We sell linear stages and small robots from a catalogue to machine builders, and they keep asking for a ready three-axis Cartesian robot that stands on one side of a conveyor and reaches out over it. They'll use it for pick and place, dispensing, inspection and now and then pressing a part home. Expect 100 a year. Travel between the end stops is 256 mm along the conveyor, 420 mm across it and 114 mm up and down. It carries 3 kg including the gripper, runs at 400 mm/s or better on the two level axes and 200 mm/s on the vertical one, and presses straight down with 200 N. Each axis should come back to a taught point within 0.02 mm. The tool must not drop when the power goes.

The conveyor and its carriers are up to 130 mm above the machine bed, and everything of ours that hangs over them has to clear that, tool aside. All the feet stay on one side, on a flat steel bed with M6 threads. Keep the whole thing, including whatever sweeps about as it moves, within 1,000 mm across the conveyor, 900 mm along it and 620 mm high, and under 32 kg so two people can lift it in. Customers' grippers have four M5 screws on a 30 mm square. The drives sit in the customer's cabinet, with 230 V and 24 V, and all cables should unplug at one place on the fixed part. It works indoors, dry, with some fine dust, behind the machine's guard.

We have our own milling, turning, grinding and sheet metal, plus the usual outside firms for castings, mouldings, extrusions, printing, rubber, springs, heat treatment and plating. Motors, bearings and other catalogue parts can be bought.

**Design reasoning**

I call the travel along the conveyor X, across it Y, and up and down Z.

**What the overhang does to the base**

1. **Load cases.** At full reach the tool column is 522 mm from the X rail's centre line. I estimate the column at 4.4 kg, so with the payload it is 7.4 kg. Its moment is 7.4 × 9.81 × 0.522 = 38 Nm. The Y rail (5.2 kg, centred 312 mm out) adds 16 Nm, and I estimate 6 Nm for its screw, chain and plates, so the X guide sees about 60 Nm. Pressing with 200 N gives 104 Nm the other way: 44 Nm net with the full payload, 60 Nm with a very light tool. For normal running I take 5 m/s².

2. **Which part of the arm moves.** One choice is a fixed Y block with the whole arm sliding through it. A 540 mm rail with its end plate, housing and motor is 764 mm long. Sweeping that by 420 mm needs 1,184 mm, and the limit is 1,000 mm. So the Y rail stays put across the conveyor and only the column runs along it. X is at the bottom and carries the beam.

3. **Height.** Risers of 100 mm and a 10 mm base plate put the saddle's underside at 110 + 46 = 156 mm. The lowest fixed point of the column is the Z end plate, at 360 − 200 − 11 = 149 mm.

**A rail that is also the beam**

4. **Steel U-rails.** An aluminium profile with two guide rails on it would be about 64 mm deep before its table plate (40 mm profile, 24 mm guide). That pushes the tool forward and twists the beam more. A steel U with ball grooves inside its walls is 31 mm high, and its block's top is at 46 mm. The Y rail stands on edge, 86 mm tall. With I about 1.1 × 10⁶ mm⁴, 73 N at 279 mm beyond the upright bends it 73 × 279³ / (3 × 210,000 × 1.1 × 10⁶) = 0.002 mm. Twist of the open section and give in the joints will be larger and must be measured.

5. **Two stage sizes.** X and Y share an 86 mm wide section, so they share caps, housings, end plates and bearings. Z is 60 mm wide to keep the column light. Its block has the four M5 threads on 30 × 30 mm.

6. **A longer X block.** Each block has one ball row per side, in Gothic grooves that touch each ball at four points. The X rows are 63.2 mm apart, so 60 Nm is 950 N a row, or about 48 N on each of some 20 loaded balls. Braking along X also yaws the block. A 134 mm body has 128 mm of full groove between its eased ends, where the 70 mm Y body has 64 mm. At peak motor thrust and full reach I estimate 800 N on the worst ball, still to be tested.

7. **Rail on the upright.** The upright reaches only four of the Y rail's M6 holes, 100 mm apart along the rail and 46 mm across. Pressing at full reach with a very light tool turns the rail about this group with 49 Nm: 49 / (4 × 0.055) = 223 N of shear a screw. An M6 screw of class 8.8 clamps with about 9,000 N, so friction at 0.1 holds about 900 N.

**Drives that return to the same point**

8. **Screw or belt.** About 20.7 kg moves along X, so 5 m/s² takes about 104 N. A belt on a 30 mm pulley would need 1.56 Nm and turn the motor at only 320 rpm for 500 mm/s, so it calls for a reducer, which adds play. A 10 mm lead ball screw at 90% efficiency needs 0.18 Nm, and a preloaded nut leaves no backlash.

| Axis | Screw | Load needs | Motor, rated | Rated thrust | Speed at 3,000 rpm |
|---|---|---|---|---|---|
| X | 15 × 10 | 0.18 Nm | 400 W, 1.27 Nm | 720 N | 500 mm/s |
| Y | 15 × 10 | 0.07 Nm | 400 W, 1.27 Nm | 720 N | 500 mm/s |
| Z | 12 × 5 | 0.18 Nm at 200 N | 100 W, 0.32 Nm | 360 N | 250 mm/s |

   The reserve accelerates rotors and screws. The Y screw, with a 12.4 mm root and about 550 mm between bearings, whirls near 7,800 rpm.

9. **Screw bearings.** At the motor end, a back-to-back angular contact pair takes thrust both ways. The far bearing floats, so warmth cannot load the screw. The bearing cover stands 0.8 mm off its housing, so that it always bears on the outer rings. In return its screws are limited to 0.7 Nm (Z: 0.3 Nm).

10. **Bought screws and nuts.** The nut is a cylinder in a slip fit. A set screw keys it and a threaded ring clamps it endwise, so its track is not squeezed and it can be replaced.

11. **Holding Z.** A ball screw can run back under load, so the Z motor has a 24 V brake that springs close.

**Stops, dust and squareness**

12. **Ends of travel.** Inductive switches trip 12 mm before the bumpers on X and Y, and 4.5 mm on Z. Polyurethane bumpers catch a coasting axis. At the motor end of X and Y they may give 6 mm before the block meets the cover's screws; I estimate 5 mm, to be tested. On Z they may give 8 − 5.45 = 2.55 mm and I estimate 2.5 mm, so there is hardly any margin until a test shows one. If they give more, the Z cover must get countersunk screws.

13. **Dust.** End seals wipe the grooves and side seals sweep the rail's walls. A full cover would add bulk, so the screws stay open.

14. **Squareness.** Each joint that sets an axis has two dowels. One fits a hole and the other a slot, which takes up the pitch error from hardening.

**Cables across two moving joints**

15. One drag chain stands above the Y rail and another beside the X rail, with combs gripping the cables at both ends. Ten M12 connectors on one base panel take power and signals from the cabinet, and the earth wire goes on a screw beside them. Different codings and pole counts keep motor, encoder and sensor lines apart. If two motor or two encoder plugs were alike and got swapped, a drive would turn one axis by another's encoder and the axis could run away. So the X, Y and Z motors have S-, K- and M-coded connectors, and their encoders, which need only four cores each, have A-, B- and D-coded ones.

**Making 100 a year**

- Rails: C45 flat bar, milled, grooves induction hardened and ground. The shape needs open grooves that a wheel can reach.
- Blocks: 16MnCr5, milled, carburised at the grooves and ground.
- Risers, plates, housings and end plates: 6061-T6, milled, since 100 to 200 a year does not repay casting tools. Inside corners suit the cutters.
- Return guides: moulded acetal, at 1,200 a year. The end caps are milled from acetal plate.
- Trays, mast, arm, brackets and seal cores: laser cut sheet, with at most one bend.
- Lock rings, sleeves, spacers and lock nuts: turned. Bearing covers: milled from C45.
- Retainers: bent spring wire. Bumpers: cut from polyurethane cord.
- Sensor rails: sawn aluminium extrusion. Seals: nitrile profile and sheet.
- Bought: screws and nuts, balls, bearings, couplings, motors, switches, chains and connectors.

**Assembly and service**

1. Bolt the risers down first, because the overhang lies outside their feet. Add the base plate.
2. Screw each rail down before its block goes in, since the block covers some of the screws.
3. Build each block aside with screw, nut, balls, caps, retainers and seals, and slide it in from the far end.
4. Fit housing and end plate loosely, run the block up to each to centre it, then tighten.
5. Fit the stage's coupling and motor, tighten the hubs through the housing's window, and add its switches.
6. Screw saddle and upright together, set them on the X block and build the Y stage on them in the same way. Then add the adapter and the Z stage.
7. Fit chains and cables. Test earth, limits, brake and stop, and home Z first.

Each block has a grease nipple at the end away from its motor.

**Check against the brief**

| Target | Verdict |
|---|---|
| Travel 256 × 420 × 114 mm between stops | Met; 232 × 396 × 105 mm between the limit switches |
| 3 kg | Met on thrust: lifting even the whole column takes 7.4 × (9.81 + 5) = 110 N of Z's 360 N; ball loads and sag at full reach to be tested |
| 400 and 200 mm/s | Met: 500 and 250 mm/s |
| 200 N press | Met on thrust, 360 N; deflection at full reach to be tested |
| 0.02 mm return | To be tested, also warm; there is no linear scale, and a Y screw 4 K warmer than its rail shifts the far end by 480 × 11.5 × 10⁻⁶ × 4 = 0.022 mm. If it warms that much after teaching, Y needs a scale |
| No drop without power | Brake fitted; holding to be tested |
| 130 mm clearance | Met: 149 mm |
| 1,000 × 900 × 620 mm | Met: about 885 × 800 × 557 mm, chain loops included |
| Under 32 kg | Estimated 26 to 28 kg; to be weighed |
| Safe for two people to lift in | Missed: it tips until its feet are bolted down |
| Feet on one side, M6 | Met: two risers under the X rail, each with four M6 screws that reach 9.4 mm into the bed |
| Gripper pattern | Met: four M5 threads on 30 × 30 mm; the spacer below is still missing |
| Drives in the cabinet, 230 V and 24 V | Met: 230 V motors, 24 V brake and switches; the encoders' 5 V comes from the drives |
| One place to unplug | Met but for the earth wire, which is screwed to the same panel; a question to the buyer: may it stay on its screw, where it can't be pulled out by accident? |
| Fine dust | Guides sealed; screws open, life to be tested |

Weak spots: the robot tips toward its arm until its feet are bolted down, so it must be held until then. Before release it must get a removable prop under the outer end of the Y rail, and a lock for the saddle, to hold it until all foot screws are tight. This need is missed. Still to be worked out are the prop's load with the column run out, how the lock holds the saddle, and what the prop can stand on: the Y rail's lower edge is 213 − 43 = 170 mm above the bed, but only 40 mm above the highest carriers. The model has neither piece. The three X switch plugs are alike and can be swapped, and X could then run past a limit into its bumper. One five-pole plug (24 V, 0 V and three signals) must replace them before release. The Z end plate stands 6 mm proud of the tool face, so a tool that reaches past it, as any must to work at carrier height, needs a spacer of 8 mm. That isn't in the model yet and must be added. At full reach the Y chain's loop swings out beyond the end of the rail.

design.py (build123d, millimetres) builds the pieces and their assembly, and ends with product, the parts list, where each made piece names the folder of its shop programs. Its other words: bodies: what moves as one, the first standing still; joins: how the copies of a body hold; joints: a tree, each at 0 in the pose drawn; stops: copies that meet at the end of a range; loops: pins that close a linkage; couples: gears, screws, belts and cables; cables: drawn only; order: each copy with the way it comes from, and how far; show: about six seconds of the product at work; stands: false if it is held, hung or bolted down; mounted: what a wall, door or bench holds; part_of: the larger machine; yearly: how many are made in a year; spec: the ratings, loads, sizes and flows of such a product; drives: what moves each axis; tools: tool points with their payload. Part 1 of 3:

FILE: design.py
"""Three-axis cantilever robot of three ball screw stages in steel U-rails, on two risers."""
import math
from collections import defaultdict
from dataclasses import dataclass
from functools import cache
from types import SimpleNamespace as Sizes

from build123d import *

# ---------------------------------------------------------------- the two sizes of stage
# A stage's own frame: x runs from the rail's drive end to its far end, z rises from the rail's base.
KK86 = Sizes(
    size=86, model="86", axis=23,
    rail_w=86, rail_h=31, channel_w=64, floor=13, trough_w=30, trough_z=6, ledge_z=19,
    first_hole=70, rows=46, rail_bolt=6,
    end_bolt=5, end_bolt_at=(37, 11.5),
    ball=6, ball_at=(31.6, 22), ball_return=9, balls=27, guide_d=5, wire=0.8,  # balls: in one circuit
    body=70, top=46, top_w=60, block_w=62.4, belly_w=27, relief_w=30, table=46, table_bolt=6, table_depth=12,
    table_x=(-23, 23), accessory_x=0, flag_x=17, dowel_x=10,
    cap=9, cap_bolt=3, cap_bolt_l=16, cap_bolt_at=(17.5, 33), nipple=4, nipple_z=39, nipple_out=9, plug_l=6, lip_w=7, lip_bolts_x=(-16, 16), lip_bolt_z=39,
    screw=15, lead=10, track_r=1.6,
    nut_d=26, nut_l=56, ring=(28, 6), key_l=4,
    fixed=(10, 26, 8), support=(8, 19, 6), clip=(6, 12, 0.7), spigot=2, spacer=(14, 5), locknut=(18, 8), stub=(8, 49),
    cover=(40, 19, 32), cover_t=5, cover_bolt_l=12, cover_bolt_at=(16.5, 6), bumper=(12, 13.5), bumper_at=(26, 37),
    housing_l=87, housing_w=84, housing_z=(0.5, 53), flange_z=-7, wall=21, flange=11, window_w=62, window_z=(3, 42), window_r=8.5,
    lid_bolt=4, lid_y=36, plate_t=13, plate_z=(0.5, 45),  # housing and end plate stand clear of what the rail lies on
    coupling=(38, 42, 13), coupling_x=35, clamp_bolt=(4, 12), clamp_at=(12.5, 4),
    frame=60, pilot=50, motor_pcd=70, motor_bolt=5, shaft=(14, 30), motor_flange=10, motor_plate=0)  # the usual 60 mm servo flange
KK60 = Sizes(
    size=60, model="60", axis=18,
    rail_w=60, rail_h=23, channel_w=44, floor=10, trough_w=22, trough_z=4.5, ledge_z=15,
    first_hole=50, rows=30, rail_bolt=5,
    end_bolt=4, end_bolt_at=(25, 7.5),
    ball=4, ball_at=(21.7, 17), ball_return=6.4, balls=29, guide_d=3, wire=0.6,
    body=51, top=33, top_w=39, block_w=42.8, belly_w=20, relief_w=17, table=30, table_bolt=5, table_depth=8,
    table_x=(-15, 15), accessory_x=0,
    cap=7, cap_bolt=2.5, cap_bolt_l=14, cap_bolt_at=(10.5, 28.5), nipple=3, nipple_z=28.5, nipple_out=5.5, plug_l=5, lip_w=6.5, lip_bolts_x=(-8, 8), lip_bolt_z=28.5,
    screw=12, lead=5, track_r=1.25,
    nut_d=20, nut_l=40, ring=(22, 5), key_l=3,
    fixed=(8, 19, 6), support=(6, 15, 5), clip=(4, 9, 0.7), spigot=1.5, spacer=(11, 3.5), locknut=(15, 6), stub=(6, 33),
    cover=(35, 15, 24), cover_t=3, cover_bolt_l=10, cover_bolt_at=(14, 4), bumper=(6, 8), bumper_at=(16.5, 29.5),
    housing_l=57, housing_w=59, housing_z=(-3, 39), flange_z=-3, wall=16, flange=9, window_w=42, window_z=(0, 33), window_r=5.5,
    lid_bolt=3, lid_y=12, plate_t=11, plate_z=(0, 39),
    coupling=(26, 24, 8), coupling_x=24, clamp_bolt=(2.5, 8), clamp_at=(8, 2.5),
    frame=40, pilot=30, motor_pcd=46, motor_bolt=4, shaft=(8, 25), motor_flange=9, motor_plate=8)  # the usual 40 mm servo flange
# The X block carries the whole overhang, so it is longer than the Y block, under the saddle
KK86_LONG = Sizes(**vars(KK86) | dict(model="86 long", body=134, balls=48, table_x=(-55, -9, 55), accessory_x=23, flag_x=-15, dowel_x=35, lip_bolts_x=(-44, 0, 44)))

RAIL_X, RAIL_Y, RAIL_Z = 440, 540, 200
HOLE_PITCH = 100
RAIL_R = 2  # inside corners and the outer ledge of a rail
CONFORMITY, PRELOAD = 0.52, 0.004  # a flank's radius to the ball's diameter; how much larger the graded balls are than their grooves
RETURN_PLAY, GUIDE_PLAY, ENTRY = 0.4, 0.08, 0.2  # on a return's diameter, of a return guide in its seat, and the taper at each end of a groove
GATE_ROOM = 0.8  # off each tip of a return guide, so that the stub of its gate stands free in the seat
ROOT_W, WIRE_PLAY, HOOK_L, HOOK_NIP = 1.5, 0.1, 4, 0.03  # the retainer wire's slot, its gap to the balls, and its hooks
BLOCK_GAP, BELLY_R = 1, 1  # under the block
RELIEF, ACCESSORY_W = 0.5, 12  # depth of the strips between the pads of a block's top, and width of the cross strip
SEAL_T, CORE_T, LIP_T, LIP_BOLT = 1.5, 1, 1.2, 2  # each seal is rubber bonded on a steel core
WIPE, LIP_PRESS, SCREW_GAP = 0.1, 0.2, 0.1  # of an end seal in the grooves, of a side seal's lip, and round the screw
CAP_CLEAR, CORE_CLEAR = 0.3, 0.8  # of their tongues in the rail's grooves
SLEEVE, SLEEVE_IN, SLEEVE_PLAY = {2.5: 4, 3: 4.5}, 2, 0.04  # seats of the hollow dowels that locate a cap, by thread, and their depth in the block
NUT_PLAY, FLOAT_PLAY = 0.02, 0.02  # on the diameters of the ball nut and of the floating bearing's seat
RING_SUNK, RING_PIN, KEY, KEYWAY = 0.5, 2, 3, (12, 3.1, 1)  # the nut's lock ring, and the set screw that keys the nut
COVER_BOLT, COVER_PLAY = 3, 0.2
COVER_GAP = 0.8  # under the cover, so that its spigot bears on a pair of outer rings that is 0.5 short
BUMPER_SEAT, BUMPER_GLUE = 4, 0.1  # depth, and room for glue on the diameter
NIPPLE_ROOM = (7, 4)  # in the end plate
DOWEL, DOWEL_L, DOWEL_IN, DOWEL_OUT, DOWEL_PLAY = 4, 12, 7, 5.2, 0.02  # each dowel is shut in between two blind holes
DOWEL_SLOT_W, DOWEL_SLOT_L = 4.04, 1  # the slot for the second dowel of a pair, and its length between centres
RAIL_DOWELS = {RAIL_X: ((20, 32), (420, 32)), RAIL_Y: ((20, -32), (190, -32)), RAIL_Z: ((25, 15), (180, 15))}  # in each rail's base
SIDE_WINDOW_R = 3.5
LEAD_IN = 0.5
LID_X = 5.5  # tapped holes for the optional cover, from the rail's drive end; 1 less from the end plate's outer face
SLOT_W, SLOT_D = 3, 1.5  # spanner slots of a lock nut
GREASE_W, GREASE_D, BLEED_D, CAP_SLOPE, CAP_R = 1.5, 1.5, 0.5, 2.5, 1.6
MOTOR_PLATE_W, MOTOR_PLATE_R = 42, 3
MOTOR_PLATE_RECESS, MOTOR_PLATE_SPIGOT, MOTOR_PLATE_BORE, SPIGOT_PLAY = 3.5, 3, 22, 0.04

# ---------------------------------------------------------------- sensors
TRACK_W, TRACK_T, TRACK_Z = 14, 7, 7.5  # sensor rail
TRACK_SLOT, TRACK_MOUTH, TRACK_LIP, TRACK_FLOOR = 6.4, 3.4, 1, 2
SENSOR_L, SENSOR_H, SENSOR_D, SENSOR_TAIL, SENSOR_BOLTS = 20, 12, 12, 12, 10
SENSOR_Z = 37  # on X and Y, where the sensor stands on a bracket
BRACKET_T = 4
FLAG_L, FLAG_T, FLAG_Y, FLAG_BOLT_Y, FLAG_BOLTS = 24, 1.5, (39, 66), 44, 14
VANE_L, VANE_Y, VANE_Z, VANE_ARM_Z = 16, (39, 51), 15, (24, 32.5)
SENSORS_X, SENSORS_Y, SENSORS_Z = (77, 122, 333), (77, 161, 497), (65, 127, 186)  # limit, home, limit
TRACK_BOLTS = {RAIL_X: (30, 220, 418), RAIL_Y: (30, 330, 518), RAIL_Z: (30, 145)}

# ---------------------------------------------------------------- the stack
RISER_H, RISER_W, FOOT_L, FOOT_T, COLUMN_L, RISER_R = 100, 66, 112, 9, 50, 8.5
RISER_POCKET, RISER_POCKET_Z, RISER_WEB = (38, 68), 48, 12
FOOT_BOLTS, RISER_BOLTS = (46, 90), (24, 28)
RISERS_Y = (-69, 207)
BASE_T, WASHER_T, BENCH_BOLT_L = 10, 1.6, 20
X_START, X_BLOCK = -178, 226  # y of the X rail's drive end; the block's place along the rail
Y_START, Y_BLOCK, Y_HEIGHT = -42, 76, 213
Z_START, Z_BLOCK = 360, 48.5
SADDLE_T = 10
SADDLE_RIGHT, SADDLE_TAIL, SADDLE_R = 52, 138, 15
SADDLE_CORNERS = [(-46, -31), (12, 115), (-68, 20)]  # the inside ones; behind the first, the edge stays clear of the X housing while the bumpers give
SADDLE_OUTLINE = [(-259, -42), (-60, -42), SADDLE_CORNERS[0], (35, -31), (SADDLE_RIGHT, -6), (SADDLE_RIGHT, SADDLE_TAIL), (36, SADDLE_TAIL),
                  SADDLE_CORNERS[1], (-36, 115), SADDLE_CORNERS[2], (-245, 20), (-259, 6)]
UPRIGHT_T, UPRIGHT_X, UPRIGHT_BOLTS = 20, (-243, 30), (-228, -162, -80, -40, 0)
UPRIGHT_DOWELS, UPRIGHT_POCKETS, UPRIGHT_POCKET = (-195, 18), (-162, -58), (70, 48, 12, 9)
ADAPTER_T, ADAPTER_W, ADAPTER_Z = 10, 70, (170, 356)
PANEL_T, MAST_T, SOCKET_PANEL_T = 3, 4, 4

# ---------------------------------------------------------------- cable chains and their carriers
LINK_PITCH, LINK_H, LINK_W, CHEEK_T, LINK_PIN, LINK_BAR, LINK_BEND = 45, 35, 41, 2.5, 8, 3, 38
LINK_HEADINGS = (180, 180, 180, 169, 138, 106, 69, 35, 14, -2, -2, -2, -2, -2)  # from the fixed end
CHAIN_START, CHAIN_END_L, CHAIN_BOLTS = -258, 70, (30, 60)
POWER_D, ENCODER_D, SENSOR_LEAD_D, EARTH_D = 6, 5, 2.5, 3
POWER_LANE, ENCODER_LANE, SENSOR_LANES, EARTH_LANE = -5.5, -12, (0, 3.5, 7), 11.5  # across the chain
COMB_X, COMB_T, COMB_H = 45, 6, 14  # the strain relief in each end bracket, and the cables' height in it
# The X chain lies behind the beam, to the right of the X rail
X_CHAIN_X, X_CHAIN_START, X_LINK_W, X_LINKS, X_LYING, X_LINK_BEND = 102, 172, 56, 9, 2, 36
X_LANES = ((-19.5, EARTH_D), (-13.5, ENCODER_D), (-6, ENCODER_D), (2, POWER_D), (10.5, POWER_D), (18.5, ENCODER_D))
X_TRAY_X, X_TRAY_Y, X_TRAY_EARS, EAR_W, EAR_BOLTS = (68, 136), (95, 340), (115, 245), 40, 20
EDGE_X, EDGE_BOLT_X = 34, 38.5  # where tray and clamps begin under the base plate's edge, and their screws
ARM_BACK, ARM_W, ARM_FLANGE, ARM_FOOT, ARM_BOLTS = 150, 50, 62, 155, (107, 131)
CLAMPS_Y, CLAMP = (-120, 75), (39, 12, 9)
CLAMP_SEATS = ((49, POWER_D), (57, ENCODER_D), (64, SENSOR_LEAD_D), (69, SENSOR_LEAD_D))
TRAY_X, TRAY_W, TRAY_TOP = (-570, -130), 50, 290
SUPPORT_W, SUPPORT_L, SUPPORT_FOOT, SUPPORT_BOLTS_Z, SUPPORT_BOLT = 13, 18, 240, (245, 252), 12
SUPPORTS_X = (-522, -329, -140)  # two on the Y rail, the third on the upright
LEAD_CLIP_Z, LEAD_CLIP, LEAD_CLIP_GRIP, LEAD_PITCH = 290, (16, 8, 4), 6, 3.2  # on the adapter's edge: length, width, and the leads' height in it
MAST_X, MAST_FOOT, MAST_BACK = (-149, -93), 316, 22
MAST_BOLTS = [(x, z) for x in (-140, -102) for z in (325, 346)]
PLUG_PLATE = [(-12, 222), (60, 222), (132, 252), (132, 270), (100, 300), (66, 300), (56, 290), (-12, 290)]
PLUG_PLATE_BOLTS = [(x, z) for x in (-2, 20) for z in (230, 248)]
PLUGS = [(78, 287), (98, 282), (84, 265), (116, 263)]
BOX, BOX_AT, BOX_BOLTS = (44, 26, 28), (34, 274), 30  # sensor junction box
SOCKET_PANEL = [(-20, 98), (2, 82), (36, 82), (70, 52), (180, 52), (180, RISER_H - PANEL_T), (64, RISER_H - PANEL_T), (56, 112), (-20, 112)]  # it props the X tray
SOCKET_PANEL_BOLTS = (-10, 30)
SOCKETS_X, SOCKETS_Z = (78, 100, 122, 144, 166), (85, 64)
SOCKET_THREAD, SOCKET_HOLE, SOCKET_NOSE, SOCKET_L, SOCKET_NUT_T, CABLE_PLUG_L = 12, 12.2, 14, 28, 2.5, 34
MOTOR_LINE = Sizes(socket="Motor socket", code="S-coded, 3 poles and earth, 630 V 12 A", poles=4, pin=1.5, keys=(45, 225))  # no two motor or encoder lines share a coding
Y_MOTOR_LINE = Sizes(socket="Y motor socket", plug="Y motor plug", code="K-coded, 4 poles and earth, 630 V 12 A", poles=5, pin=1.5, keys=(36, 180))
BRAKE_LINE = Sizes(socket="Brake motor socket", plug="Brake motor plug", code="M-coded, 5 poles and earth, 630 V 8 A", poles=6, pin=1.5, keys=(30, 150, 210))
ENCODER_LINE = Sizes(socket="Socket", code="A-coded, 8 poles, 30 V 2 A", poles=8, pin=0.8, keys=(22.5,))
Y_ENCODER_LINE = Sizes(socket="Y encoder socket", plug="Y encoder plug", code="B-coded, 5 poles, 60 V 4 A", poles=5, pin=1, keys=(18,))
Z_ENCODER_LINE = Sizes(socket="Z encoder socket", plug="Z encoder plug", code="D-coded, 4 poles, 250 V 4 A", poles=4, pin=1, keys=(20, 70))
TRUNK_LINE = Sizes(socket="Trunk socket", code="A-coded, 12 poles, 30 V 1.5 A", poles=12, pin=0.6, keys=(15,))
SENSOR_LINE = Sizes(socket="Sensor socket", code="A-coded, 4 poles, 24 V 4 A", poles=4, pin=1, keys=(45,))
PLUG_LINES = (Z_ENCODER_LINE, BRAKE_LINE, Y_MOTOR_LINE, Y_ENCODER_LINE)  # at PLUGS: Z encoder, Z motor, Y motor, Y encoder
PANEL_LINES = ((SENSOR_LINE, MOTOR_LINE, ENCODER_LINE, SENSOR_LINE, SENSOR_LINE), (TRUNK_LINE, Z_ENCODER_LINE, Y_MOTOR_LINE, BRAKE_LINE, Y_ENCODER_LINE))  # X; the beam
EARTH_PANEL, EARTH_UPRIGHT, EARTH_MAST = (4, 91), ((-14, 195), (-110, 213)), (-104, 375)  # (x, z) of the earth screws
LUG_L, LUG_T, TOOTHED_T, EARTH_CLIP = 16, 1, 0.9, 16

RAIL_X_Z = RISER_H + BASE_T
SADDLE_Z = RAIL_X_Z + KK86.top
BASE_L = RAIL_X + KK86.plate_t
COLUMN_X = Y_START - Y_BLOCK
UPRIGHT_Z = (SADDLE_Z + SADDLE_T, Y_HEIGHT + KK86.rail_w / 2)


def y_headings(rolled):
    """Each link's heading, when this many more links have rolled down onto the tray."""
    return ((180,) * rolled + LINK_HEADINGS)[:len(LINK_HEADINGS)]


def x_headings(rolled):
    return [min(max(180 - X_LINK_BEND * (i + 0.5 - X_LYING - rolled), 0), 180) for i in range(X_LINKS)]


def chain_pins(start, tray, headings):
    """(x, z) in a chain's own frame, in which it leaves its fixed end toward -x."""
    pins = [(start, tray + LINK_H / 2)]
    for heading in map(math.radians, headings):
        pins.append((pins[-1][0] + LINK_PITCH * math.cos(heading), pins[-1][1] + LINK_PITCH * math.sin(heading)))
    return pins


# free: the two links that take up what the others leave
Y_CHAIN = Sizes(piece="Chain", link="link", frame=Location(), fixed="beam", moving="column", width=LINK_W, headings=y_headings, free=(8, 12),
                pins=chain_pins(CHAIN_START, TRAY_TOP, y_headings(0)),
                lanes=((POWER_LANE, POWER_D), (ENCODER_LANE, ENCODER_D), (EARTH_LANE, EARTH_D), *((lane, SENSOR_LEAD_D) for lane in SENSOR_LANES)))
X_CHAIN = Sizes(piece="X chain", link="X link", frame=Pos(X_CHAIN_X, 0, 0) * Rot(0, 0, -90), fixed="base", moving="beam", width=X_LINK_W, headings=x_headings, free=(5, 8),
                pins=chain_pins(-X_CHAIN_START, RISER_H, x_headings(0)), lanes=X_LANES)
MAST_TOP, ARM_TOP = (chain.pins[-1][1] + LINK_H / 2 + MAST_T for chain in (Y_CHAIN, X_CHAIN))

# ---------------------------------------------------------------- holes
PITCH = {2: 0.4, 2.5: 0.45, 3: 0.5, 4: 0.7, 5: 0.8, 6: 1, 8: 1, 10: 1, 12: 1, 22: 1, 28: 1}  # from M8 on, fine threads
CLEAR = {2: 2.4, 2.5: 2.9, 3: 3.4, 4: 4.5, 5: 5.5, 6: 6.6}
HEAD = {2: 3.8, 2.5: 4.5, 3: 5.5, 4: 7, 5: 8.5, 6: 10}
COUNTERBORE = {3: 6, 4: 7.6, 5: 9.5, 6: 11}
POINT_ANGLE = 140
UP, DOWN, RIGHT, LEFT, BACK, FRONT = (0, 0, 1), (0, 0, -1), (1, 0, 0), (-1, 0, 0), (0, 1, 0), (0, -1, 0)
LOW, HIGH = (Align.CENTER, Align.CENTER, Align.MIN), (Align.CENTER, Align.CENTER, Align.MAX)
SIDES = (1, -1)


@dataclass
class Holes:
    """Like holes that start at the points "at" and run along "way". kind: drill, tap, ream, flat (bottomed) or slot (which lies "along")."""
    name: str
    kind: str
    d: float
    depth: float
    way: tuple
    at: list
    through: bool = False
    counterbore: tuple = None
    countersink: float = None
    along: tuple = None

    @property
    def drill(self):
        return round({"tap": self.d - PITCH.get(self.d, 0), **dict.fromkeys(("ream", "slot"), round(self.d - 0.2, 1))}.get(self.kind, self.d), 2)

    @property
    def drill_depth(self):
        return self.depth + (0 if self.through else {"tap": 2 * PITCH.get(self.d, 0), "ream": 0.5}.get(self.kind, 0))

    def section(self):
        """Half of the hole's outline, as (radius, depth)."""
        r, core = self.d / 2, self.drill / 2
        mouth = [(r, 0)]
        if self.counterbore:
            mouth = [(self.counterbore[0] / 2, 0), (self.counterbore[0] / 2, self.counterbore[1]), (r, self.counterbore[1])]
        if self.countersink:
            mouth = [(self.countersink / 2, 0), (r, self.countersink / 2 - r)]
        if self.through or self.kind == "flat":
            return [(0, 0), *mouth, (r, self.depth), (0, self.depth)]
        pilot = [(core, self.depth), (core, self.drill_depth)] if core < r else []
        return [(0, 0), *mouth, (r, self.depth), *pilot, (0, self.drill_depth + core / math.tan(math.radians(POINT_ANGLE / 2)))]


def tapped(name, size, depth, way, at, through=False):
    return Holes(name, "tap", size, depth, way, at, through)


def clearance(name, size, depth, way, at, sunk=None, countersunk=False):
    return Holes(name, "drill", CLEAR[size], depth, way, at, True, sunk and (COUNTERBORE[size], sunk), round(2.24 * size, 2) if countersunk else None)


def dowel_holes(way, at):
    return Holes("dowels", "ream", DOWEL, DOWEL_IN, way, at)


def dowel_seats(way, at):
    """What goes over a pair of dowels: a reamed hole, and a slot in line with it, which takes up what hardening and warmth do to their pitch."""
    hole, slot = at
    return [Holes("dowel's seat", "ream", DOWEL + DOWEL_PLAY, DOWEL_OUT, way, [hole]),
            Holes("dowel's slot", "slot", DOWEL_SLOT_W, DOWEL_OUT, way, [slot], along=tuple((Vector(slot) - Vector(hole)).normalized()))]


def slot_outline(group):
    with BuildSketch(Plane(origin=group.at[0], x_dir=group.along, z_dir=group.way), mode=Mode.PRIVATE) as outline:
        SlotCenterToCenter(DOWEL_SLOT_L, group.d)
    return outline.sketch


def named(groups, name):
    return next(group for group in groups if group.name == name)


def cut_holes(groups):
    """Cuts groups of holes out of the part that is being built."""
    for group in groups:
        if group.kind == "slot":
            extrude(slot_outline(group), amount=group.depth, dir=group.way, mode=Mode.SUBTRACT)
            continue
        cutter = Solid.revolve(Face(Wire.make_polygon([(r, 0, z) for r, z in group.section()])), 360, Axis.Z)
        with Locations(*[Plane(origin=point, z_dir=group.way) for point in group.at]):
            add(cutter, mode=Mode.SUBTRACT)


def under_heads(holes):
    """Where the heads of the screws bear in a group of holes."""
    return [tuple(Vector(p) + Vector(holes.way) * (holes.counterbore[1] if holes.counterbore else 0)) for p in holes.at]


def threads_of(groups):
    return [{"male": False, "d": g.d, "pitch": PITCH[g.d], "from": list(start), "to": list(Vector(p) + Vector(g.way) * g.depth)}
            for g in groups if g.kind == "tap" for p, start in zip(g.at, under_heads(g))]


def pair(x, y, z):
    return [(x, side * y, z) for side in SIDES]


def grid(across, along):
    return [(a * across / 2, b * along / 2) for a in SIDES for b in SIDES]


def mirrored(half):
    """A whole outline from its right half."""
    return [*half, *[(-y, z) for y, z in reversed(half)]]


def turned(outline):
    """The face that an outline of (x, radius) points encloses, to be revolved about x."""
    return Face(Wire.make_polygon([(x, r, 0) for x, r in outline]))


def across(x, z=0):
    """The plane square to a stage's travel at x, with its origin at height z."""
    return Plane(origin=(x, 0, z), x_dir=(0, 1, 0), z_dir=(1, 0, 0))


def upright_plane(y):
    """The plane of x and z at y; it faces the front."""
    return Plane.XZ.offset(-y)


# ================================================================ pieces of a stage
def floor_holes_x(k, length):
    return range(k.first_hole, length - k.first_hole + 1, HOLE_PITCH)


def rail_holes(k, length):
    groups = [clearance("mounting holes", k.rail_bolt, k.floor, DOWN, [p for x in floor_holes_x(k, length) for p in pair(x, k.rows / 2, k.floor)], sunk=k.rail_bolt + 0.5),
              tapped("sensor rail screws", 3, 7, BACK, [(x, -k.rail_w / 2, TRACK_Z) for x in TRACK_BOLTS[length]]),
              *dowel_seats(UP, [(x, y, 0) for x, y in RAIL_DOWELS[length]])]
    for x, way in ((0, RIGHT), (length, LEFT)):
        groups.append(tapped("end screws", k.end_bolt, 11, way, pair(x, *k.end_bolt_at)))
    if length == RAIL_Y:
        groups.append(tapped("tray support screws", 3, 7, UP, [(Y_START - x, Y_HEIGHT - z, 0) for x in SUPPORTS_X[:2] for z in SUPPORT_BOLTS_Z]))
    return groups


def root_depth(k):
    """From a ball's centre to the floor of the rail's slot for the retainer wire."""
    return k.ball / 2 + k.wire + 0.5


def ball_lines(k):
    return [(side * k.ball_at[0], k.ball_at[1]) for side in SIDES]


def cut_grooves(k):
    """Cuts both ball grooves out of the sketch that is being built: Gothic arches, whose four flanks touch a ball at 45 degrees."""
    radius = CONFORMITY * k.ball
    offset = (radius - (k.ball - PRELOAD) / 2) * math.cos(math.radians(45))
    with BuildSketch(mode=Mode.PRIVATE) as arches:
        Rectangle(2 * k.ball, 2 * k.ball)
        for centre in grid(2 * offset, 2 * offset):
            with Locations(centre):
                Circle(radius, mode=Mode.INTERSECT)
    with Locations(*ball_lines(k)):
        add(arches.sketch, mode=Mode.SUBTRACT)


def cut_entries(k, start, end):
    """Eases both ends of both grooves, so that the balls come under load gradually."""
    r = k.ball / 2
    for y, z in ball_lines(k):
        for x, way in ((start, 1), (end, -1)):
            revolve(Pos(x, y, z) * turned([(0, 0), (0, r + ENTRY), (2 * way * r, r - ENTRY), (2 * way * r, 0)]), Axis((0, y, z), RIGHT), mode=Mode.SUBTRACT)


def rail(k, length):
    outer, upper, inner, trough = k.rail_w / 2, k.rail_w / 2 - RAIL_R, k.channel_w / 2, k.trough_w / 2
    with BuildPart() as part:
        with BuildSketch(Plane.YZ) as profile:
            Polygon(*mirrored([(outer, 0), (outer, k.ledge_z + RAIL_R), (upper, k.ledge_z + RAIL_R), (upper, k.rail_h), (inner, k.rail_h),
                               (inner, k.floor), (trough, k.floor), (trough, k.trough_z)]), align=None)
            fillet([v for v in profile.vertices() if (round(abs(v.X), 2), round(v.Y, 2)) in ((inner, k.floor), (trough, k.trough_z))], RAIL_R)
            with Locations(*[(side * outer, k.ledge_z + RAIL_R) for side in SIDES]):
                Circle(RAIL_R, mode=Mode.SUBTRACT)
            cut_grooves(k)
            with Locations(*ball_lines(k)):
                Rectangle(2 * root_depth(k), ROOT_W, mode=Mode.SUBTRACT)
        extrude(amount=length)
        cut_entries(k, 0, length)
        cut_holes(rail_holes(k, length))
    return part.part


def make_x_rail():
    return rail(KK86, RAIL_X)


def make_y_rail():
    return rail(KK86, RAIL_Y)


def make_z_rail():
    return rail(KK60, RAIL_Z)


def block_half(k, top):
    """Right half of the outline that the block, its caps and its seals share."""
    belly, under = k.trough_z + BLOCK_GAP, k.floor + BLOCK_GAP
    return [(k.belly_w / 2, belly), (k.belly_w / 2, under), (k.block_w / 2, under), (k.block_w / 2, k.rail_h), (k.top_w / 2, k.rail_h), (k.top_w / 2, top)]


def block_dowels(k):
    return [(-side * k.dowel_x, side * k.table / 2) for side in SIDES]


def nut_start(k):
    """From the block's middle; the lock ring lies between here and the drive end."""
    return RING_SUNK + k.ring[1] - k.body / 2


def key_at(k):
    return nut_start(k) + k.nut_l / 2


def ring_thread(k):
    return tapped("lock ring", k.ring[0], RING_SUNK + k.ring[1] + 2, RIGHT, [(-k.body / 2, 0, k.axis)], True)


def block_holes(k):
    end, belly, bore = k.body / 2, k.trough_z + BLOCK_GAP, k.ball + RETURN_PLAY
    groups = [tapped("table screws", k.table_bolt, k.table_depth, DOWN, [point for x in k.table_x for point in pair(x, k.table / 2, k.top)]),
              tapped("accessory screws", 3, 5, DOWN, pair(k.accessory_x, k.table / 2, k.top - RELIEF)),
              tapped("nut's key", KEY, k.axis - k.nut_d / 2 - belly + 0.5, UP, [(key_at(k), 0, belly)], True)]
    if k.size == 86:
        groups += dowel_seats(DOWN, [(x, y, k.top) for x, y in block_dowels(k)])
    for side in SIDES:
        groups += [Holes("ball returns", "drill", bore, end + 1, (-side, 0, 0), pair(side * end, k.ball_at[0] - k.ball_return, k.ball_at[1]), countersink=bore + 0.6),
                   Holes("screw passage", "drill", k.screw + 1, end + 1, (-side, 0, 0), [(side * end, 0, k.axis)]),
                   Holes("cap screws", "tap", k.cap_bolt, 7, (-side, 0, 0), pair(side * end, *k.cap_bolt_at), counterbore=(SLEEVE[k.cap_bolt], SLEEVE_IN)),
                   tapped("side seal screws", LIP_BOLT, 5, (0, -side, 0), [(x, side * k.top_w / 2, k.lip_bolt_z) for x in k.lip_bolts_x])]
    return groups


def block(k):
    # The nut's track is a cartridge, keyed and clamped in a slip fit, not ground into the block
    end, thread, r = k.body / 2, ring_thread(k), k.nut_d / 2
    run_out, floor = thread.depth + 4 * PITCH[thread.d], end + nut_start(k) + k.nut_l
    with BuildPart() as part:
        with BuildSketch(across(-end)) as profile:
            Polygon(*mirrored([*block_half(k, k.top), (k.relief_w / 2, k.top), (k.relief_w / 2, k.top - RELIEF)]), align=None)
            fillet([v for v in profile.vertices() if (round(abs(v.X), 2), round(v.Y, 2)) == block_half(k, k.top)[1]], BELLY_R)
            cut_grooves(k)
        extrude(amount=k.body)
        cut_entries(k, -end, end)
        with Locations((k.accessory_x, 0, k.top)):
            Box(ACCESSORY_W, k.top_w, RELIEF, align=HIGH, mode=Mode.SUBTRACT)
        cut_holes(block_holes(k))
        seat = turned([(0, 0), (0, thread.d / 2), (thread.depth, thread.d / 2), (thread.depth, thread.drill / 2), (run_out, thread.drill / 2), (run_out + LEAD_IN, r), (floor, r), (floor, 0)])
        revolve(Pos(-end, 0, k.axis) * seat, Axis((0, 0, k.axis), RIGHT), mode=Mode.SUBTRACT)
    return part.part


def make_block_86():
    return block(KK86)


def make_block_86_long():
    return block(KK86_LONG)


def make_block_60():
    return block(KK60)


def ring_holes(k):
    d, length = k.ring
    return [Holes("pin spanner", "drill", RING_PIN, length / 2, DOWN, pair(0, (d + k.screw) / 4, length))]


def lock_ring(k):
    """Draws the ball nut against the floor of its seat."""
    d, length = k.ring
    with BuildPart() as part:
        Cylinder(d / 2, length, align=LOW)
        chamfer(part.edges().filter_by(GeomType.CIRCLE), LEAD_IN)
        Cylinder((k.screw + 1) / 2, length, align=LOW, mode=Mode.SUBTRACT)
        cut_holes(ring_holes(k))
    return part.part


def make_lock_ring_86():
    return lock_ring(KK86)


def make_lock_ring_60():
    return lock_ring(KK60)


def cap_outline(k, clear=CAP_CLEAR):
    """The tongues reach into the rail's grooves and lift the balls out."""
    half = block_half(k, k.top - RELIEF)
    with BuildSketch() as outline:
        Polygon(*mirrored([*half[:3], (k.block_w / 2, k.rail_h - CAP_SLOPE), *half[4:]]), align=None)
        with Locations(*ball_lines(k)):
            Circle(k.ball / 2 - clear)
        fillet([v for v in outline.vertices() if abs(abs(v.X) - k.block_w / 2) < 1e-3 and abs(v.Y - k.ball_at[1]) < k.ball / 2], CAP_R)
    return outline.sketch


def cap_holes(k):
    return [Holes("screw passage", "drill", k.screw + 1, k.cap, RIGHT, [(0, 0, k.axis)], True),
            Holes("sleeves", "drill", SLEEVE[k.cap_bolt], k.cap, RIGHT, pair(0, *k.cap_bolt_at), True),
            tapped("grease port", k.nipple, k.cap, RIGHT, [(0, 0, k.nipple_z)], True)]


def grease_ways(k):
    """Grooves in the cap's inner face, and their depths: from the port past the screw to each ball turn, and a shallow bleed to the screw."""
    port = (0, k.nipple_z)
    return [*[(port, (side * (k.ball_at[0] - k.ball_return), k.ball_at[1]), GREASE_D) for side in SIDES], (port, (0, k.axis), BLEED_D)]


def wire_y(k):
    return k.ball_at[0] + k.ball / 2 + WIRE_PLAY + k.wire / 2


def hook_grooves(k):
    """Grooves in the cap's outer face, and their depths: for each retainer's hook, which the seal's core nips, and for its bend."""
    y, z = wire_y(k), k.ball_at[1]
    return [((side * (y + 1), z), (side * inner, z), depth) for side in SIDES for inner, depth in ((y - HOOK_L, k.wire - HOOK_NIP), (y - 2 * k.wire + ROOT_W / 2, 2.5 * k.wire))]


def turn_centres(k):
    return pair(0, k.ball_at[0] - k.ball_return / 2, k.ball_at[1])


def guide_length(k):
    return k.ball + RETURN_PLAY + 2 + k.guide_d


def guide_tip(k):
    """From a return guide's middle to its flat tips."""
    return (guide_length(k) - GUIDE_PLAY) / 2 - GATE_ROOM


def end_cap(k):
    """Holds the outer half of both ball turns, and a seat for the return guide in each."""
    with BuildPart() as part:
        extrude(Plane.YZ * cap_outline(k), amount=k.cap, dir=RIGHT)
        for centre in turn_centres(k):
            with BuildSketch(Plane(origin=centre, x_dir=RIGHT, z_dir=FRONT)):
                SlotCenterToCenter(k.ball_return, k.ball + RETURN_PLAY)
                SlotOverall(guide_length(k), k.guide_d, rotation=90)
                split(bisect_by=Plane.YZ)
            revolve(axis=Axis(centre, UP), mode=Mode.SUBTRACT)
        for x, way, width, grooves in ((0, 1, GREASE_W, grease_ways(k)), (k.cap, -1, ROOT_W, hook_grooves(k))):
            for a, b, depth in grooves:
                with BuildSketch(across(x)):
                    SlotArc(Edge.make_line(a, b), width)
                extrude(amount=way * depth, mode=Mode.SUBTRACT)
        cut_holes(cap_holes(k))
    return part.part


def make_end_cap_86():
    return end_cap(KK86)


def make_end_cap_60():
    return end_cap(KK60)


def return_guide(k):
    """The inner wall of a ball turn: half a spool about z, shut in between the cap and the block's end."""
    with BuildPart() as part:
        with BuildSketch(Plane.XZ):
            SlotOverall(guide_length(k) - GUIDE_PLAY, k.guide_d - GUIDE_PLAY, rotation=90)
            Rectangle(k.guide_d, 2 * guide_tip(k), mode=Mode.INTERSECT)
            with Locations((k.ball_return / 2, 0)):
                Circle((k.ball + RETURN_PLAY) / 2, mode=Mode.SUBTRACT)
            split(bisect_by=Plane.YZ)
        revolve(axis=Axis.Z)
        split(bisect_by=Plane.YZ.offset(GUIDE_PLAY))
    return part.part


def make_return_guide_86():
    return return_guide(KK86)


def make_return_guide_60():
    return return_guide(KK60)


def retainer_span(k):
    """Between the middles of its hooks."""
    return k.body + 2 * k.cap - k.wire


def retainer(k):
    """A wire along the load row, which keeps the balls in the block while it is off its rail; the hooks point to -y."""
    half = retainer_span(k) / 2
    with BuildPart() as part:
        with BuildLine() as path:
            FilletPolyline((-half, -HOOK_L), (-half, 0), (half, 0), (half, -HOOK_L), radius=2 * k.wire)
        with BuildSketch(Plane(origin=(-half, -HOOK_L, 0), z_dir=BACK)):
            Circle(k.wire / 2)
        sweep(path=path.line)
    return part.part


def make_retainer_86():
    return retainer(KK86)


def make_retainer_86_long():
    return retainer(KK86_LONG)


def make_retainer_60():
    return retainer(KK60)


def core_holes(k):
    return [Holes("screw passage", "drill", k.screw + 2, CORE_T, DOWN, [(0, k.axis, CORE_T)], True),
            clearance("cap screws", k.cap_bolt, CORE_T, DOWN, [(side * k.cap_bolt_at[0], k.cap_bolt_at[1], CORE_T) for side in SIDES]),
            clearance("grease nipple", k.nipple, CORE_T, DOWN, [(0, k.nipple_z, CORE_T)])]


def end_seal_core(k):
    """Lies flat: x is the stage's y, and y its z. The screws bear on it, and it clamps the cap to the block."""
    with BuildPart() as part:
        extrude(cap_outline(k, CORE_CLEAR), amount=CORE_T, dir=UP)
        cut_holes(core_holes(k))
    return part.part


def make_end_seal_core_86():
    return end_seal_core(KK86)


def make_end_seal_core_60():
    return end_seal_core(KK60)


def end_seal(k):
    """Lies as its core does. It wipes the grooves and runs just clear of the screw's crest; the ears close the ends of the side seals."""
    half = block_half(k, k.top - RELIEF)
    lip, ear = k.rail_h + SCREW_GAP, k.top_w / 2 + k.lip_w
    with BuildPart() as part:
        with BuildSketch():
            Polygon(*mirrored([*half[:3], (k.block_w / 2, lip), (ear, lip), (ear, lip + 2), (k.top_w / 2 + CORE_T + SEAL_T, k.top - RELIEF)]), align=None)
            with Locations(*ball_lines(k)):
                Circle(k.ball / 2 + WIPE)
            with Locations((0, k.axis)):
                Circle(k.screw / 2 + SCREW_GAP, mode=Mode.SUBTRACT)
            with Locations(*[(side * k.cap_bolt_at[0], k.cap_bolt_at[1]) for side in SIDES]):
                Circle(k.cap_bolt + 0.1, mode=Mode.SUBTRACT)
            with Locations((0, k.nipple_z)):
                Circle(0.9 * k.nipple, mode=Mode.SUBTRACT)
        extrude(amount=SEAL_T)
    return part.part


def make_end_seal_86():
    return end_seal(KK86)


def make_end_seal_60():
    return end_seal(KK60)


def side_seal_section(k):
    """An angle on its core, from the block's side; the lip sweeps the top of the rail's wall."""
    low, high, face, tip = k.rail_h + 1, k.top - RELIEF, CORE_T + SEAL_T, k.rail_h - LIP_PRESS
    return [(CORE_T, low), (face, low), (k.lip_w, tip), (k.lip_w, tip + LIP_T), (face, low + SEAL_T), (face, high), (CORE_T, high)]


def side_seal_holes(k):
    return [Holes("screw heads", "drill", HEAD[LIP_BOLT] + 0.4, SEAL_T, FRONT, [(x, CORE_T + SEAL_T, k.lip_bolt_z) for x in k.lip_bolts_x], True)]


def side_seal(k):
    with BuildPart() as part:
        with BuildSketch(Plane.YZ):
            Polygon(*side_seal_section(k), align=None)
        extrude(amount=k.body / 2 + k.cap, both=True)
        cut_holes(side_seal_holes(k))
    return part.part


def make_side_seal_86():
    return side_seal(KK86)


def make_side_seal_86_long():
    return side_seal(KK86_LONG)


def make_side_seal_60():
    return side_seal(KK60)


def side_core_holes(k):
    return [clearance("screws", LIP_BOLT, CORE_T, DOWN, [(x, k.lip_bolt_z, CORE_T) for x in k.lip_bolts_x])]


def side_seal_core(k):
    """Lies flat: y is the stage's z."""
    half = k.body / 2 + k.cap
    return flat_sheet(mirrored([(half, k.rail_h + 1), (half, k.top - RELIEF)]), CORE_T, side_core_holes(k), 0.5)


def make_side_seal_core_86():
    return side_seal_core(KK86)


def make_side_seal_core_86_long():
    return side_seal_core(KK86_LONG)


def make_side_seal_core_60():
    return side_seal_core(KK60)


def cap_sleeve(k):
    """Outside, bore and length. A hollow dowel: it ends 0.1 under the cap's face, so the screw clamps the cap but can't crush it."""
    return SLEEVE[k.cap_bolt] - SLEEVE_PLAY, k.cap_bolt + 0.2, SLEEVE_IN + k.cap - 0.1


def sleeve(outside, bore, length):
    with BuildPart() as part:
        Cylinder(outside / 2, length, align=LOW)
        Cylinder(bore / 2, length, align=LOW, mode=Mode.SUBTRACT)
    return part.part


def make_cap_sleeve_86():
    return sleeve(*cap_sleeve(KK86))


def make_cap_sleeve_60():
    return sleeve(*cap_sleeve(KK60))


def cover_bolts(k):
    return [(y, k.axis + z) for y, z in grid(2 * k.cover_bolt_at[0], 2 * k.cover_bolt_at[1])]


def motor_bolts(k):
    side = k.motor_pcd * math.cos(math.radians(45))
    return grid(side, side)


def seat_depth(k):
    return k.spigot + 2 * k.fixed[2]


def housing_holes(k):
    return [Holes("shaft passage", "drill", k.fixed[1] - 4, k.wall, LEFT, [(0, 0, k.axis)], True),
            tapped("cover screws", COVER_BOLT, 8, LEFT, [(0, y, z) for y, z in cover_bolts(k)]),
            clearance("rail screws", k.end_bolt, k.wall, LEFT, pair(0, *k.end_bolt_at)),
            Holes("bumper seats", "flat", k.bumper[0] + BUMPER_GLUE, BUMPER_SEAT, LEFT, pair(0, *k.bumper_at)),
            tapped("motor screws", k.motor_bolt, k.flange + 3, RIGHT, [(-k.housing_l, y, k.axis + z) for y, z in motor_bolts(k)]),
            clearance("driver access", k.end_bolt + 1, k.flange, RIGHT, pair(-k.housing_l, *k.end_bolt_at)),
            tapped("lid screws", k.lid_bolt, 5, DOWN, pair(-LID_X, k.lid_y, k.housing_z[1]))]


def housing(k):
    low, high = k.housing_z
    window_l = k.housing_l - k.wall - k.flange
    window_x = -k.wall - window_l / 2
    axis = Axis((0, 0, k.axis), RIGHT)
    with BuildPart() as part:
        with Locations((-k.housing_l / 2, 0, low)):
            Box(k.housing_l, k.housing_w, high - low, align=LOW)
        with Locations((-k.housing_l + k.flange / 2, 0, k.flange_z)):
            Box(k.flange, k.housing_w, high - k.flange_z, align=LOW)
        with BuildSketch(Plane.XY.offset(high)):
            with Locations((window_x, 0)):
                RectangleRounded(window_l, k.window_w, k.window_r)
        extrude(amount=k.window_z[0] - high, mode=Mode.SUBTRACT)
        with BuildSketch(Plane.XZ):
            with Locations((window_x, sum(k.window_z) / 2)):
                RectangleRounded(window_l, k.window_z[1] - k.window_z[0], SIDE_WINDOW_R)
        extrude(amount=k.housing_w / 2, both=True, mode=Mode.SUBTRACT)
        r = k.fixed[1] / 2
        revolve(Pos(0, 0, k.axis) * turned([(0, 0), (0, r + LEAD_IN), (-LEAD_IN, r), (-seat_depth(k), r), (-seat_depth(k), 0)]), axis, mode=Mode.SUBTRACT)
        r = k.pilot / 2  # takes the pilot of an AC servo motor of this frame size
        revolve(Pos(-k.housing_l, 0, k.axis) * turned([(0, 0), (0, r + LEAD_IN), (LEAD_IN, r), (k.flange, r), (k.flange, 0)]), axis, mode=Mode.SUBTRACT)
        revolve(Pos(-k.housing_l, 0, k.axis) * turned([(k.flange, 0), (k.flange, r), (k.flange + 1, r), (k.flange + 1, 0)]), axis, mode=Mode.SUBTRACT)
        cut_holes(housing_holes(k))
    return part.part


def make_housing_86():
    return housing(KK86)


def make_housing_60():
    return housing(KK60)


def cover_outline(k):
    width, height, boss = k.cover
    with BuildSketch() as outline:
        RectangleRounded(width, height, 2)
        Circle(boss / 2)
        fillet([v for v in outline.vertices() if abs(math.hypot(v.X, v.Y) - boss / 2) < 1e-3 and abs(abs(v.Y) - height / 2) < 1e-3], 2.5)
    return outline.sketch


def cover_holes(k):
    spigot = k.spigot + COVER_GAP
    return [Holes("screw passage", "drill", k.screw + 1, k.cover_t + spigot, RIGHT, [(-spigot, 0, 0)], True, (k.fixed[1] - 4, spigot)),
            clearance("screws", COVER_BOLT, k.cover_t, RIGHT, [(0, y, z - k.axis) for y, z in cover_bolts(k)])]


def cover(k):
    """Its spigot clamps the outer rings of the bearing pair. It stands off the housing, so its screws are tightened crosswise to 0.7 Nm (Z: 0.3 Nm) and no more."""
    with BuildPart() as part:
        extrude(Plane.YZ * cover_outline(k), amount=k.cover_t, dir=RIGHT)
        with BuildSketch(Plane.YZ):
            Circle((k.fixed[1] - COVER_PLAY) / 2)
        extrude(amount=-k.spigot - COVER_GAP)
        chamfer(part.faces().sort_by(Axis.X)[0].edges(), LEAD_IN)
        cut_holes(cover_holes(k))
    return part.part


def make_bearing_cover_86():
    return cover(KK86)


def make_bearing_cover_60():
    return cover(KK60)


def spacer(k):
    return sleeve(k.spacer[0], k.fixed[0] + 0.1, k.spacer[1])


def make_spacer_86():
    return spacer(KK86)


def make_spacer_60():
    return spacer(KK60)


def locknut_holes(k):
    d, length = k.locknut
    return [tapped("thread", k.fixed[0], length, DOWN, [(0, 0, length)], True), tapped("set screw", 3, d / 2 - 1, LEFT, [(d / 2, 0, length / 2)], True)]


def locknut(k):
    d, length = k.locknut
    with BuildPart() as part:
        Cylinder(d / 2, length, align=LOW)
        chamfer(part.edges().filter_by(GeomType.CIRCLE), LEAD_IN)
        with BuildSketch():
            with PolarLocations(d / 2 - SLOT_D + SLOT_W, 4, 45):
                SlotOverall(2 * SLOT_W, SLOT_W)
        extrude(amount=length, mode=Mode.SUBTRACT)
        cut_holes(locknut_holes(k))
    return part.part


def make_lock_nut_86():
    return locknut(KK86)


def make_lock_nut_60():
    return locknut(KK60)


def support_depth(k):
    """The support bearing floats in its seat."""
    return k.support[2] + 1


def end_plate_holes(k):
    return [Holes("shaft passage", "drill", k.support[0] + 1, k.plate_t, RIGHT, [(0, 0, k.axis)], True, (k.clip[1] + 1.5, support_depth(k) + 2)),
            *[Holes("room for the grease nipple", "flat", *NIPPLE_ROOM, RIGHT, [(0, 0, k.nipple_z)])] * (k.size == 86),
            Holes("bumper seats", "flat", k.bumper[0] + BUMPER_GLUE, BUMPER_SEAT, RIGHT, pair(0, *k.bumper_at)),
            clearance("rail screws", k.end_bolt, k.plate_t, LEFT, pair(k.plate_t, *k.end_bolt_at), sunk=k.end_bolt + 1),
            tapped("lid screws", k.lid_bolt, 5, DOWN, pair(k.plate_t - LID_X + 1, k.lid_y, k.plate_z[1]))]


def end_plate(k):
    r, (low, high) = (k.support[1] + FLOAT_PLAY) / 2, k.plate_z
    with BuildPart() as part:
        with BuildSketch(Plane.YZ):
            with Locations((0, (low + high) / 2)):
                RectangleRounded(k.rail_w, high - low, 1)
        extrude(amount=k.plate_t)
        seat = turned([(0, 0), (0, r + LEAD_IN), (LEAD_IN, r), (support_depth(k), r), (support_depth(k), 0)])
        revolve(Pos(0, 0, k.axis) * seat, Axis((0, 0, k.axis), RIGHT), mode=Mode.SUBTRACT)
        cut_holes(end_plate_holes(k))
    return part.part


def make_end_plate_86():
    return end_plate(KK86)


def make_end_plate_60():
    return end_plate(KK60)


def bumper(k):
    """Polyurethane of 95 Shore A: a pair stops a coast from full speed in 5 mm (Z: 2.5), before anything else meets."""
    with BuildPart() as part:
        Cylinder(k.bumper[0] / 2, k.bumper[1] + BUMPER_SEAT, align=LOW)
    return part.part


def make_bumper_86():
    return bumper(KK86)


def make_bumper_60():
    return bumper(KK60)


def motor_plate_holes():
    k = KK60
    return [Holes("shaft passage", "drill", MOTOR_PLATE_BORE, k.motor_plate + MOTOR_PLATE_SPIGOT, RIGHT, [(0, 0, 0)], True),
            clearance("motor screws", k.motor_bolt, k.motor_plate, RIGHT, [(0, y, z) for y, z in motor_bolts(k)])]


def make_motor_plate():
    """Between the Z housing and its motor: a recess for the 30 mm pilot, and a spigot like it."""
    k, r = KK60, KK60.pilot / 2
    with BuildPart() as part:
        with BuildSketch(Plane.YZ):
            RectangleRounded(MOTOR_PLATE_W, MOTOR_PLATE_W, MOTOR_PLATE_R)
        extrude(amount=k.motor_plate)
        with BuildSketch(across(k.motor_plate)):
            Circle(r - SPIGOT_PLAY / 2)
        extrude(amount=MOTOR_PLATE_SPIGOT)
        chamfer(part.faces().sort_by(Axis.X)[-1].edges(), LEAD_IN)
        revolve(turned([(0, 0), (0, r + LEAD_IN), (LEAD_IN, r), (MOTOR_PLATE_RECESS, r), (MOTOR_PLATE_RECESS, 0)]), Axis.X, mode=Mode.SUBTRACT)
        cut_holes(motor_plate_holes())
    return part.part


def track_section():
    """(across, outward) from the middle of the face that lies on the rail."""
    lip = TRACK_T - TRACK_LIP
    return mirrored([(TRACK_W / 2, 0), (TRACK_W / 2, TRACK_T), (TRACK_MOUTH / 2, TRACK_T), (TRACK_MOUTH / 2, lip), (TRACK_SLOT / 2, lip), (TRACK_SLOT / 2, TRACK_FLOOR)])


def track_holes(length):
    return [clearance("screws", 3, TRACK_T, DOWN, [(x, 0, TRACK_T) for x in TRACK_BOLTS[length]], sunk=TRACK_T - TRACK_FLOOR)]


def sensor_rail(length):
    with BuildPart() as part:
        with BuildSketch(Plane.YZ):
            Polygon(*track_section(), align=None)
        extrude(amount=length)
        cut_holes(track_holes(length))
    return part.part


def make_x_sensor_rail():
    return sensor_rail(RAIL_X)


def make_y_sensor_rail():
    return sensor_rail(RAIL_Y)


def make_z_sensor_rail():
    return sensor_rail(RAIL_Z)


def flat_sheet(outline, thickness, groups, corner=2):
    """A flat piece of sheet on z = 0."""
    with BuildPart() as part:
        with BuildSketch() as blank:
            Polygon(*outline, align=None)
            fillet(blank.vertices(), corner)
        extrude(amount=thickness, dir=UP)
        cut_holes(groups)
    return part.part


def sensor_bracket_holes():
    row = lambda y: [(side * SENSOR_BOLTS / 2, y, BRACKET_T) for side in SIDES]
    return [clearance("slot nut screws", 3, BRACKET_T, DOWN, row(0)), tapped("sensor screws", 3, BRACKET_T, DOWN, row(SENSOR_Z - TRACK_Z), True)]


def make_sensor_bracket():
    low, high = -TRACK_W / 2 + 1, SENSOR_Z - TRACK_Z + SENSOR_D / 2 - 1
    return flat_sheet(mirrored([(SENSOR_L / 2, low), (SENSOR_L / 2, high)]), BRACKET_T, sensor_bracket_holes())


def flag_holes():
    return [clearance("screws", 3, FLAG_T, DOWN, [(side * FLAG_BOLTS / 2, -FLAG_BOLT_Y, FLAG_T) for side in SIDES])]


def make_flag():
    """The steel target of the X and the Y sensors."""
    return flat_sheet(mirrored([(FLAG_L / 2, -FLAG_Y[1]), (FLAG_L / 2, -FLAG_Y[0])]), FLAG_T, flag_holes())


def bent_angle(leg, flange, thickness):
    """Section of a sheet with one square bend, inner radius one thickness: the outer corner at the origin, the leg along +y, the flange along +x."""
    with BuildSketch() as section:
        Polygon((0, 0), (flange, 0), (flange, thickness), (thickness, thickness), (thickness, leg), (0, leg), align=None)
        fillet(section.vertices().sort_by_distance((thickness, thickness, 0))[0], thickness)
        fillet(section.vertices().sort_by_distance((0, 0, 0))[0], 2 * thickness)
    return section.sketch


def z_flag_outline():
    """A seal's core with an arm, which reaches over the rail's wall."""
    with BuildSketch() as outline:
        add(cap_outline(KK60, CORE_CLEAR))
        with Locations((0, VANE_ARM_Z[0])):
            Rectangle(VANE_Y[1], VANE_ARM_Z[1] - VANE_ARM_Z[0], align=(Align.MAX, Align.MIN))
    return outline.sketch

def make_z_flag():
    """The core of the Z block's lower seal; its vane is bent back beside the block, past the sensors."""
    with BuildPart() as part:
        extrude(z_flag_outline(), amount=CORE_T, dir=UP)
        side = Plane(origin=(-VANE_Y[1], VANE_Z, CORE_T), x_dir=DOWN, z_dir=RIGHT)
        extrude(side * bent_angle(VANE_ARM_Z[0] - VANE_Z, VANE_L, CORE_T), amount=VANE_Y[1] - VANE_Y[0], dir=RIGHT)
        cut_holes(core_holes(KK60))
    return part.part


# ================================================================ pieces between the stages
def riser_holes():
    return [clearance("bench bolts", 6, FOOT_T, UP, [(x, y, 0) for x, y in grid(*FOOT_BOLTS)]),
            tapped("base plate screws", 6, 12, DOWN, [(x, y, RISER_H) for x, y in grid(*RISER_BOLTS)])]


def riser_outline():
    with BuildSketch() as outline:
        Polygon(*mirrored([(FOOT_L / 2, 0), (FOOT_L / 2, FOOT_T), (COLUMN_L / 2, FOOT_T), (COLUMN_L / 2, RISER_H - FOOT_T),
                           (FOOT_L / 2, RISER_H - FOOT_T), (FOOT_L / 2, RISER_H)]), align=None)
        fillet([v for v in outline.vertices() if abs(v.X) < FOOT_L / 2 - 1], RISER_R)
    return outline.sketch


def make_riser():
    with BuildPart() as part:
        extrude(Plane.YZ * riser_outline(), amount=RISER_W / 2, both=True)
        for side in SIDES:
            with BuildSketch(Plane.YZ.offset(side * RISER_W / 2)):
                with Locations((0, RISER_POCKET_Z)):
                    RectangleRounded(*RISER_POCKET, RISER_R)
            extrude(amount=-side * (RISER_W - RISER_WEB) / 2, mode=Mode.SUBTRACT)
        cut_holes(riser_holes())
    return part.part


X_TRAY_BOLTS = [ear + side * EAR_BOLTS / 2 for ear in X_TRAY_EARS for side in SIDES]


def base_plate_holes():
    """y runs from the X rail's drive end."""
    return [tapped("rail screws", 6, BASE_T, DOWN, [(side * KK86.rows / 2, y, BASE_T) for y in floor_holes_x(KK86, RAIL_X) for side in SIDES], True),
            clearance("riser screws", 6, BASE_T, DOWN, [(x, riser - X_START + y, BASE_T) for riser in RISERS_Y for x, y in grid(*RISER_BOLTS)], sunk=6.2),
            dowel_holes(DOWN, [(-y, x, BASE_T) for x, y in RAIL_DOWELS[RAIL_X]]),
            tapped("tray and clamp screws", 4, BASE_T, DOWN, [(EDGE_BOLT_X, y - X_START, BASE_T) for y in (*CLAMPS_Y, *X_TRAY_BOLTS)], True),
            tapped("socket panel screws", 4, 11, FRONT, [(x, BASE_L, BASE_T / 2) for x in SOCKET_PANEL_BOLTS])]


def make_base_plate():
    with BuildPart() as part:
        with Locations((0, BASE_L / 2)):
            Box(KK86.rail_w, BASE_L, BASE_T, align=LOW)
        cut_holes(base_plate_holes())
    return part.part


def saddle_outline():
    with BuildSketch() as outline:
        Polygon(*SADDLE_OUTLINE, align=None)
        fillet([outline.vertices().sort_by_distance((*corner, 0))[0] for corner in SADDLE_CORNERS], SADDLE_R)
    return outline.sketch


def saddle_holes():
    block_y = X_START + X_BLOCK
    return [clearance("block screws", 6, SADDLE_T, DOWN, [(side * KK86.table / 2, block_y + y, SADDLE_T) for y in KK86_LONG.table_x for side in SIDES], sunk=4),
            clearance("upright screws", 6, SADDLE_T, UP, [(x, UPRIGHT_T / 2, 0) for x in UPRIGHT_BOLTS], sunk=6.2),
            dowel_holes(UP, [(-y, block_y + x, 0) for x, y in block_dowels(KK86_LONG)]),
            *dowel_seats(DOWN, [(x, UPRIGHT_T / 2, SADDLE_T) for x in UPRIGHT_DOWELS]),
            tapped("chain arm screws", 4, 10, LEFT, [(SADDLE_RIGHT, y, SADDLE_T / 2) for y in ARM_BOLTS]),
            tapped("flag screws", 3, SADDLE_T, UP, [(FLAG_BOLT_Y, block_y + KK86_LONG.flag_x + side * FLAG_BOLTS / 2, 0) for side in SIDES], True)]


def make_saddle():
    with BuildPart() as part:
        extrude(saddle_outline(), amount=SADDLE_T, dir=UP)
        cut_holes(saddle_holes())
    return part.part


def y_rail_bolts():
    """(x, z) of the Y rail's holes that the upright reaches."""
    return [(Y_START - s, Y_HEIGHT + side * KK86.rows / 2) for s in floor_holes_x(KK86, RAIL_Y) for side in SIDES if Y_START - s > UPRIGHT_X[0]]


def upright_holes():
    """z runs from the saddle's top."""
    foot = UPRIGHT_Z[0]
    return [tapped("rail screws", 6, UPRIGHT_T, BACK, [(x, 0, z - foot) for x, z in y_rail_bolts()], True),
            tapped("saddle screws", 6, 14, UP, [(x, UPRIGHT_T / 2, 0) for x in UPRIGHT_BOLTS]),
            dowel_holes(UP, [(x, UPRIGHT_T / 2, 0) for x in UPRIGHT_DOWELS]),
            dowel_holes(BACK, [(Y_START - x, 0, Y_HEIGHT - y - foot) for x, y in RAIL_DOWELS[RAIL_Y]]),
            tapped("tray support screws", 3, 8, FRONT, [(SUPPORTS_X[2], UPRIGHT_T, z - foot) for z in SUPPORT_BOLTS_Z]),
            tapped("plug plate screws", 4, 10, FRONT, [(x, UPRIGHT_T, z - foot) for x, z in PLUG_PLATE_BOLTS]),
            tapped("earth screws", 4, 8, FRONT, [(x, UPRIGHT_T, z - foot) for x, z in EARTH_UPRIGHT])]


def make_upright():
    left, right = UPRIGHT_X
    with BuildPart() as part:
        with Locations(((left + right) / 2, UPRIGHT_T / 2)):
            Box(right - left, UPRIGHT_T, UPRIGHT_Z[1] - UPRIGHT_Z[0], align=LOW)
        with BuildSketch(upright_plane(UPRIGHT_T)):
            with Locations(*[(x, Y_HEIGHT - UPRIGHT_Z[0]) for x in UPRIGHT_POCKETS]):
                RectangleRounded(*UPRIGHT_POCKET[:2], UPRIGHT_POCKET[3])
        extrude(amount=UPRIGHT_POCKET[2], mode=Mode.SUBTRACT)
        cut_holes(upright_holes())
    return part.part


def adapter_holes():
    """In the Y stage's frame, from the middle of the block's top: x to the left, y down, z to the front."""
    return [clearance("block screws", 6, ADAPTER_T, DOWN, [(x, y, ADAPTER_T) for x, y in grid(KK86.table, KK86.table)], sunk=6.2),
            tapped("rail screws", 5, ADAPTER_T, DOWN, [(side * KK60.rows / 2, Y_HEIGHT - Z_START + s, ADAPTER_T) for s in floor_holes_x(KK60, RAIL_Z) for side in SIDES], True),
            dowel_holes(UP, [(x, y, 0) for x, y in block_dowels(KK86)]),
            dowel_holes(DOWN, [(-y, Y_HEIGHT - Z_START + x, ADAPTER_T) for x, y in RAIL_DOWELS[RAIL_Z]]),
            tapped("mast screws", 4, ADAPTER_T, UP, [(COLUMN_X - x, Y_HEIGHT - z, 0) for x, z in MAST_BOLTS], True),
            tapped("flag screws", 3, 6, UP, [(KK86.flag_x + side * FLAG_BOLTS / 2, -FLAG_BOLT_Y, 0) for side in SIDES])]


def adapter_outline():
    with BuildSketch() as outline:
        with Locations((0, Y_HEIGHT - sum(ADAPTER_Z) / 2)):
            RectangleRounded(ADAPTER_W, ADAPTER_Z[1] - ADAPTER_Z[0], 2)
    return outline.sketch
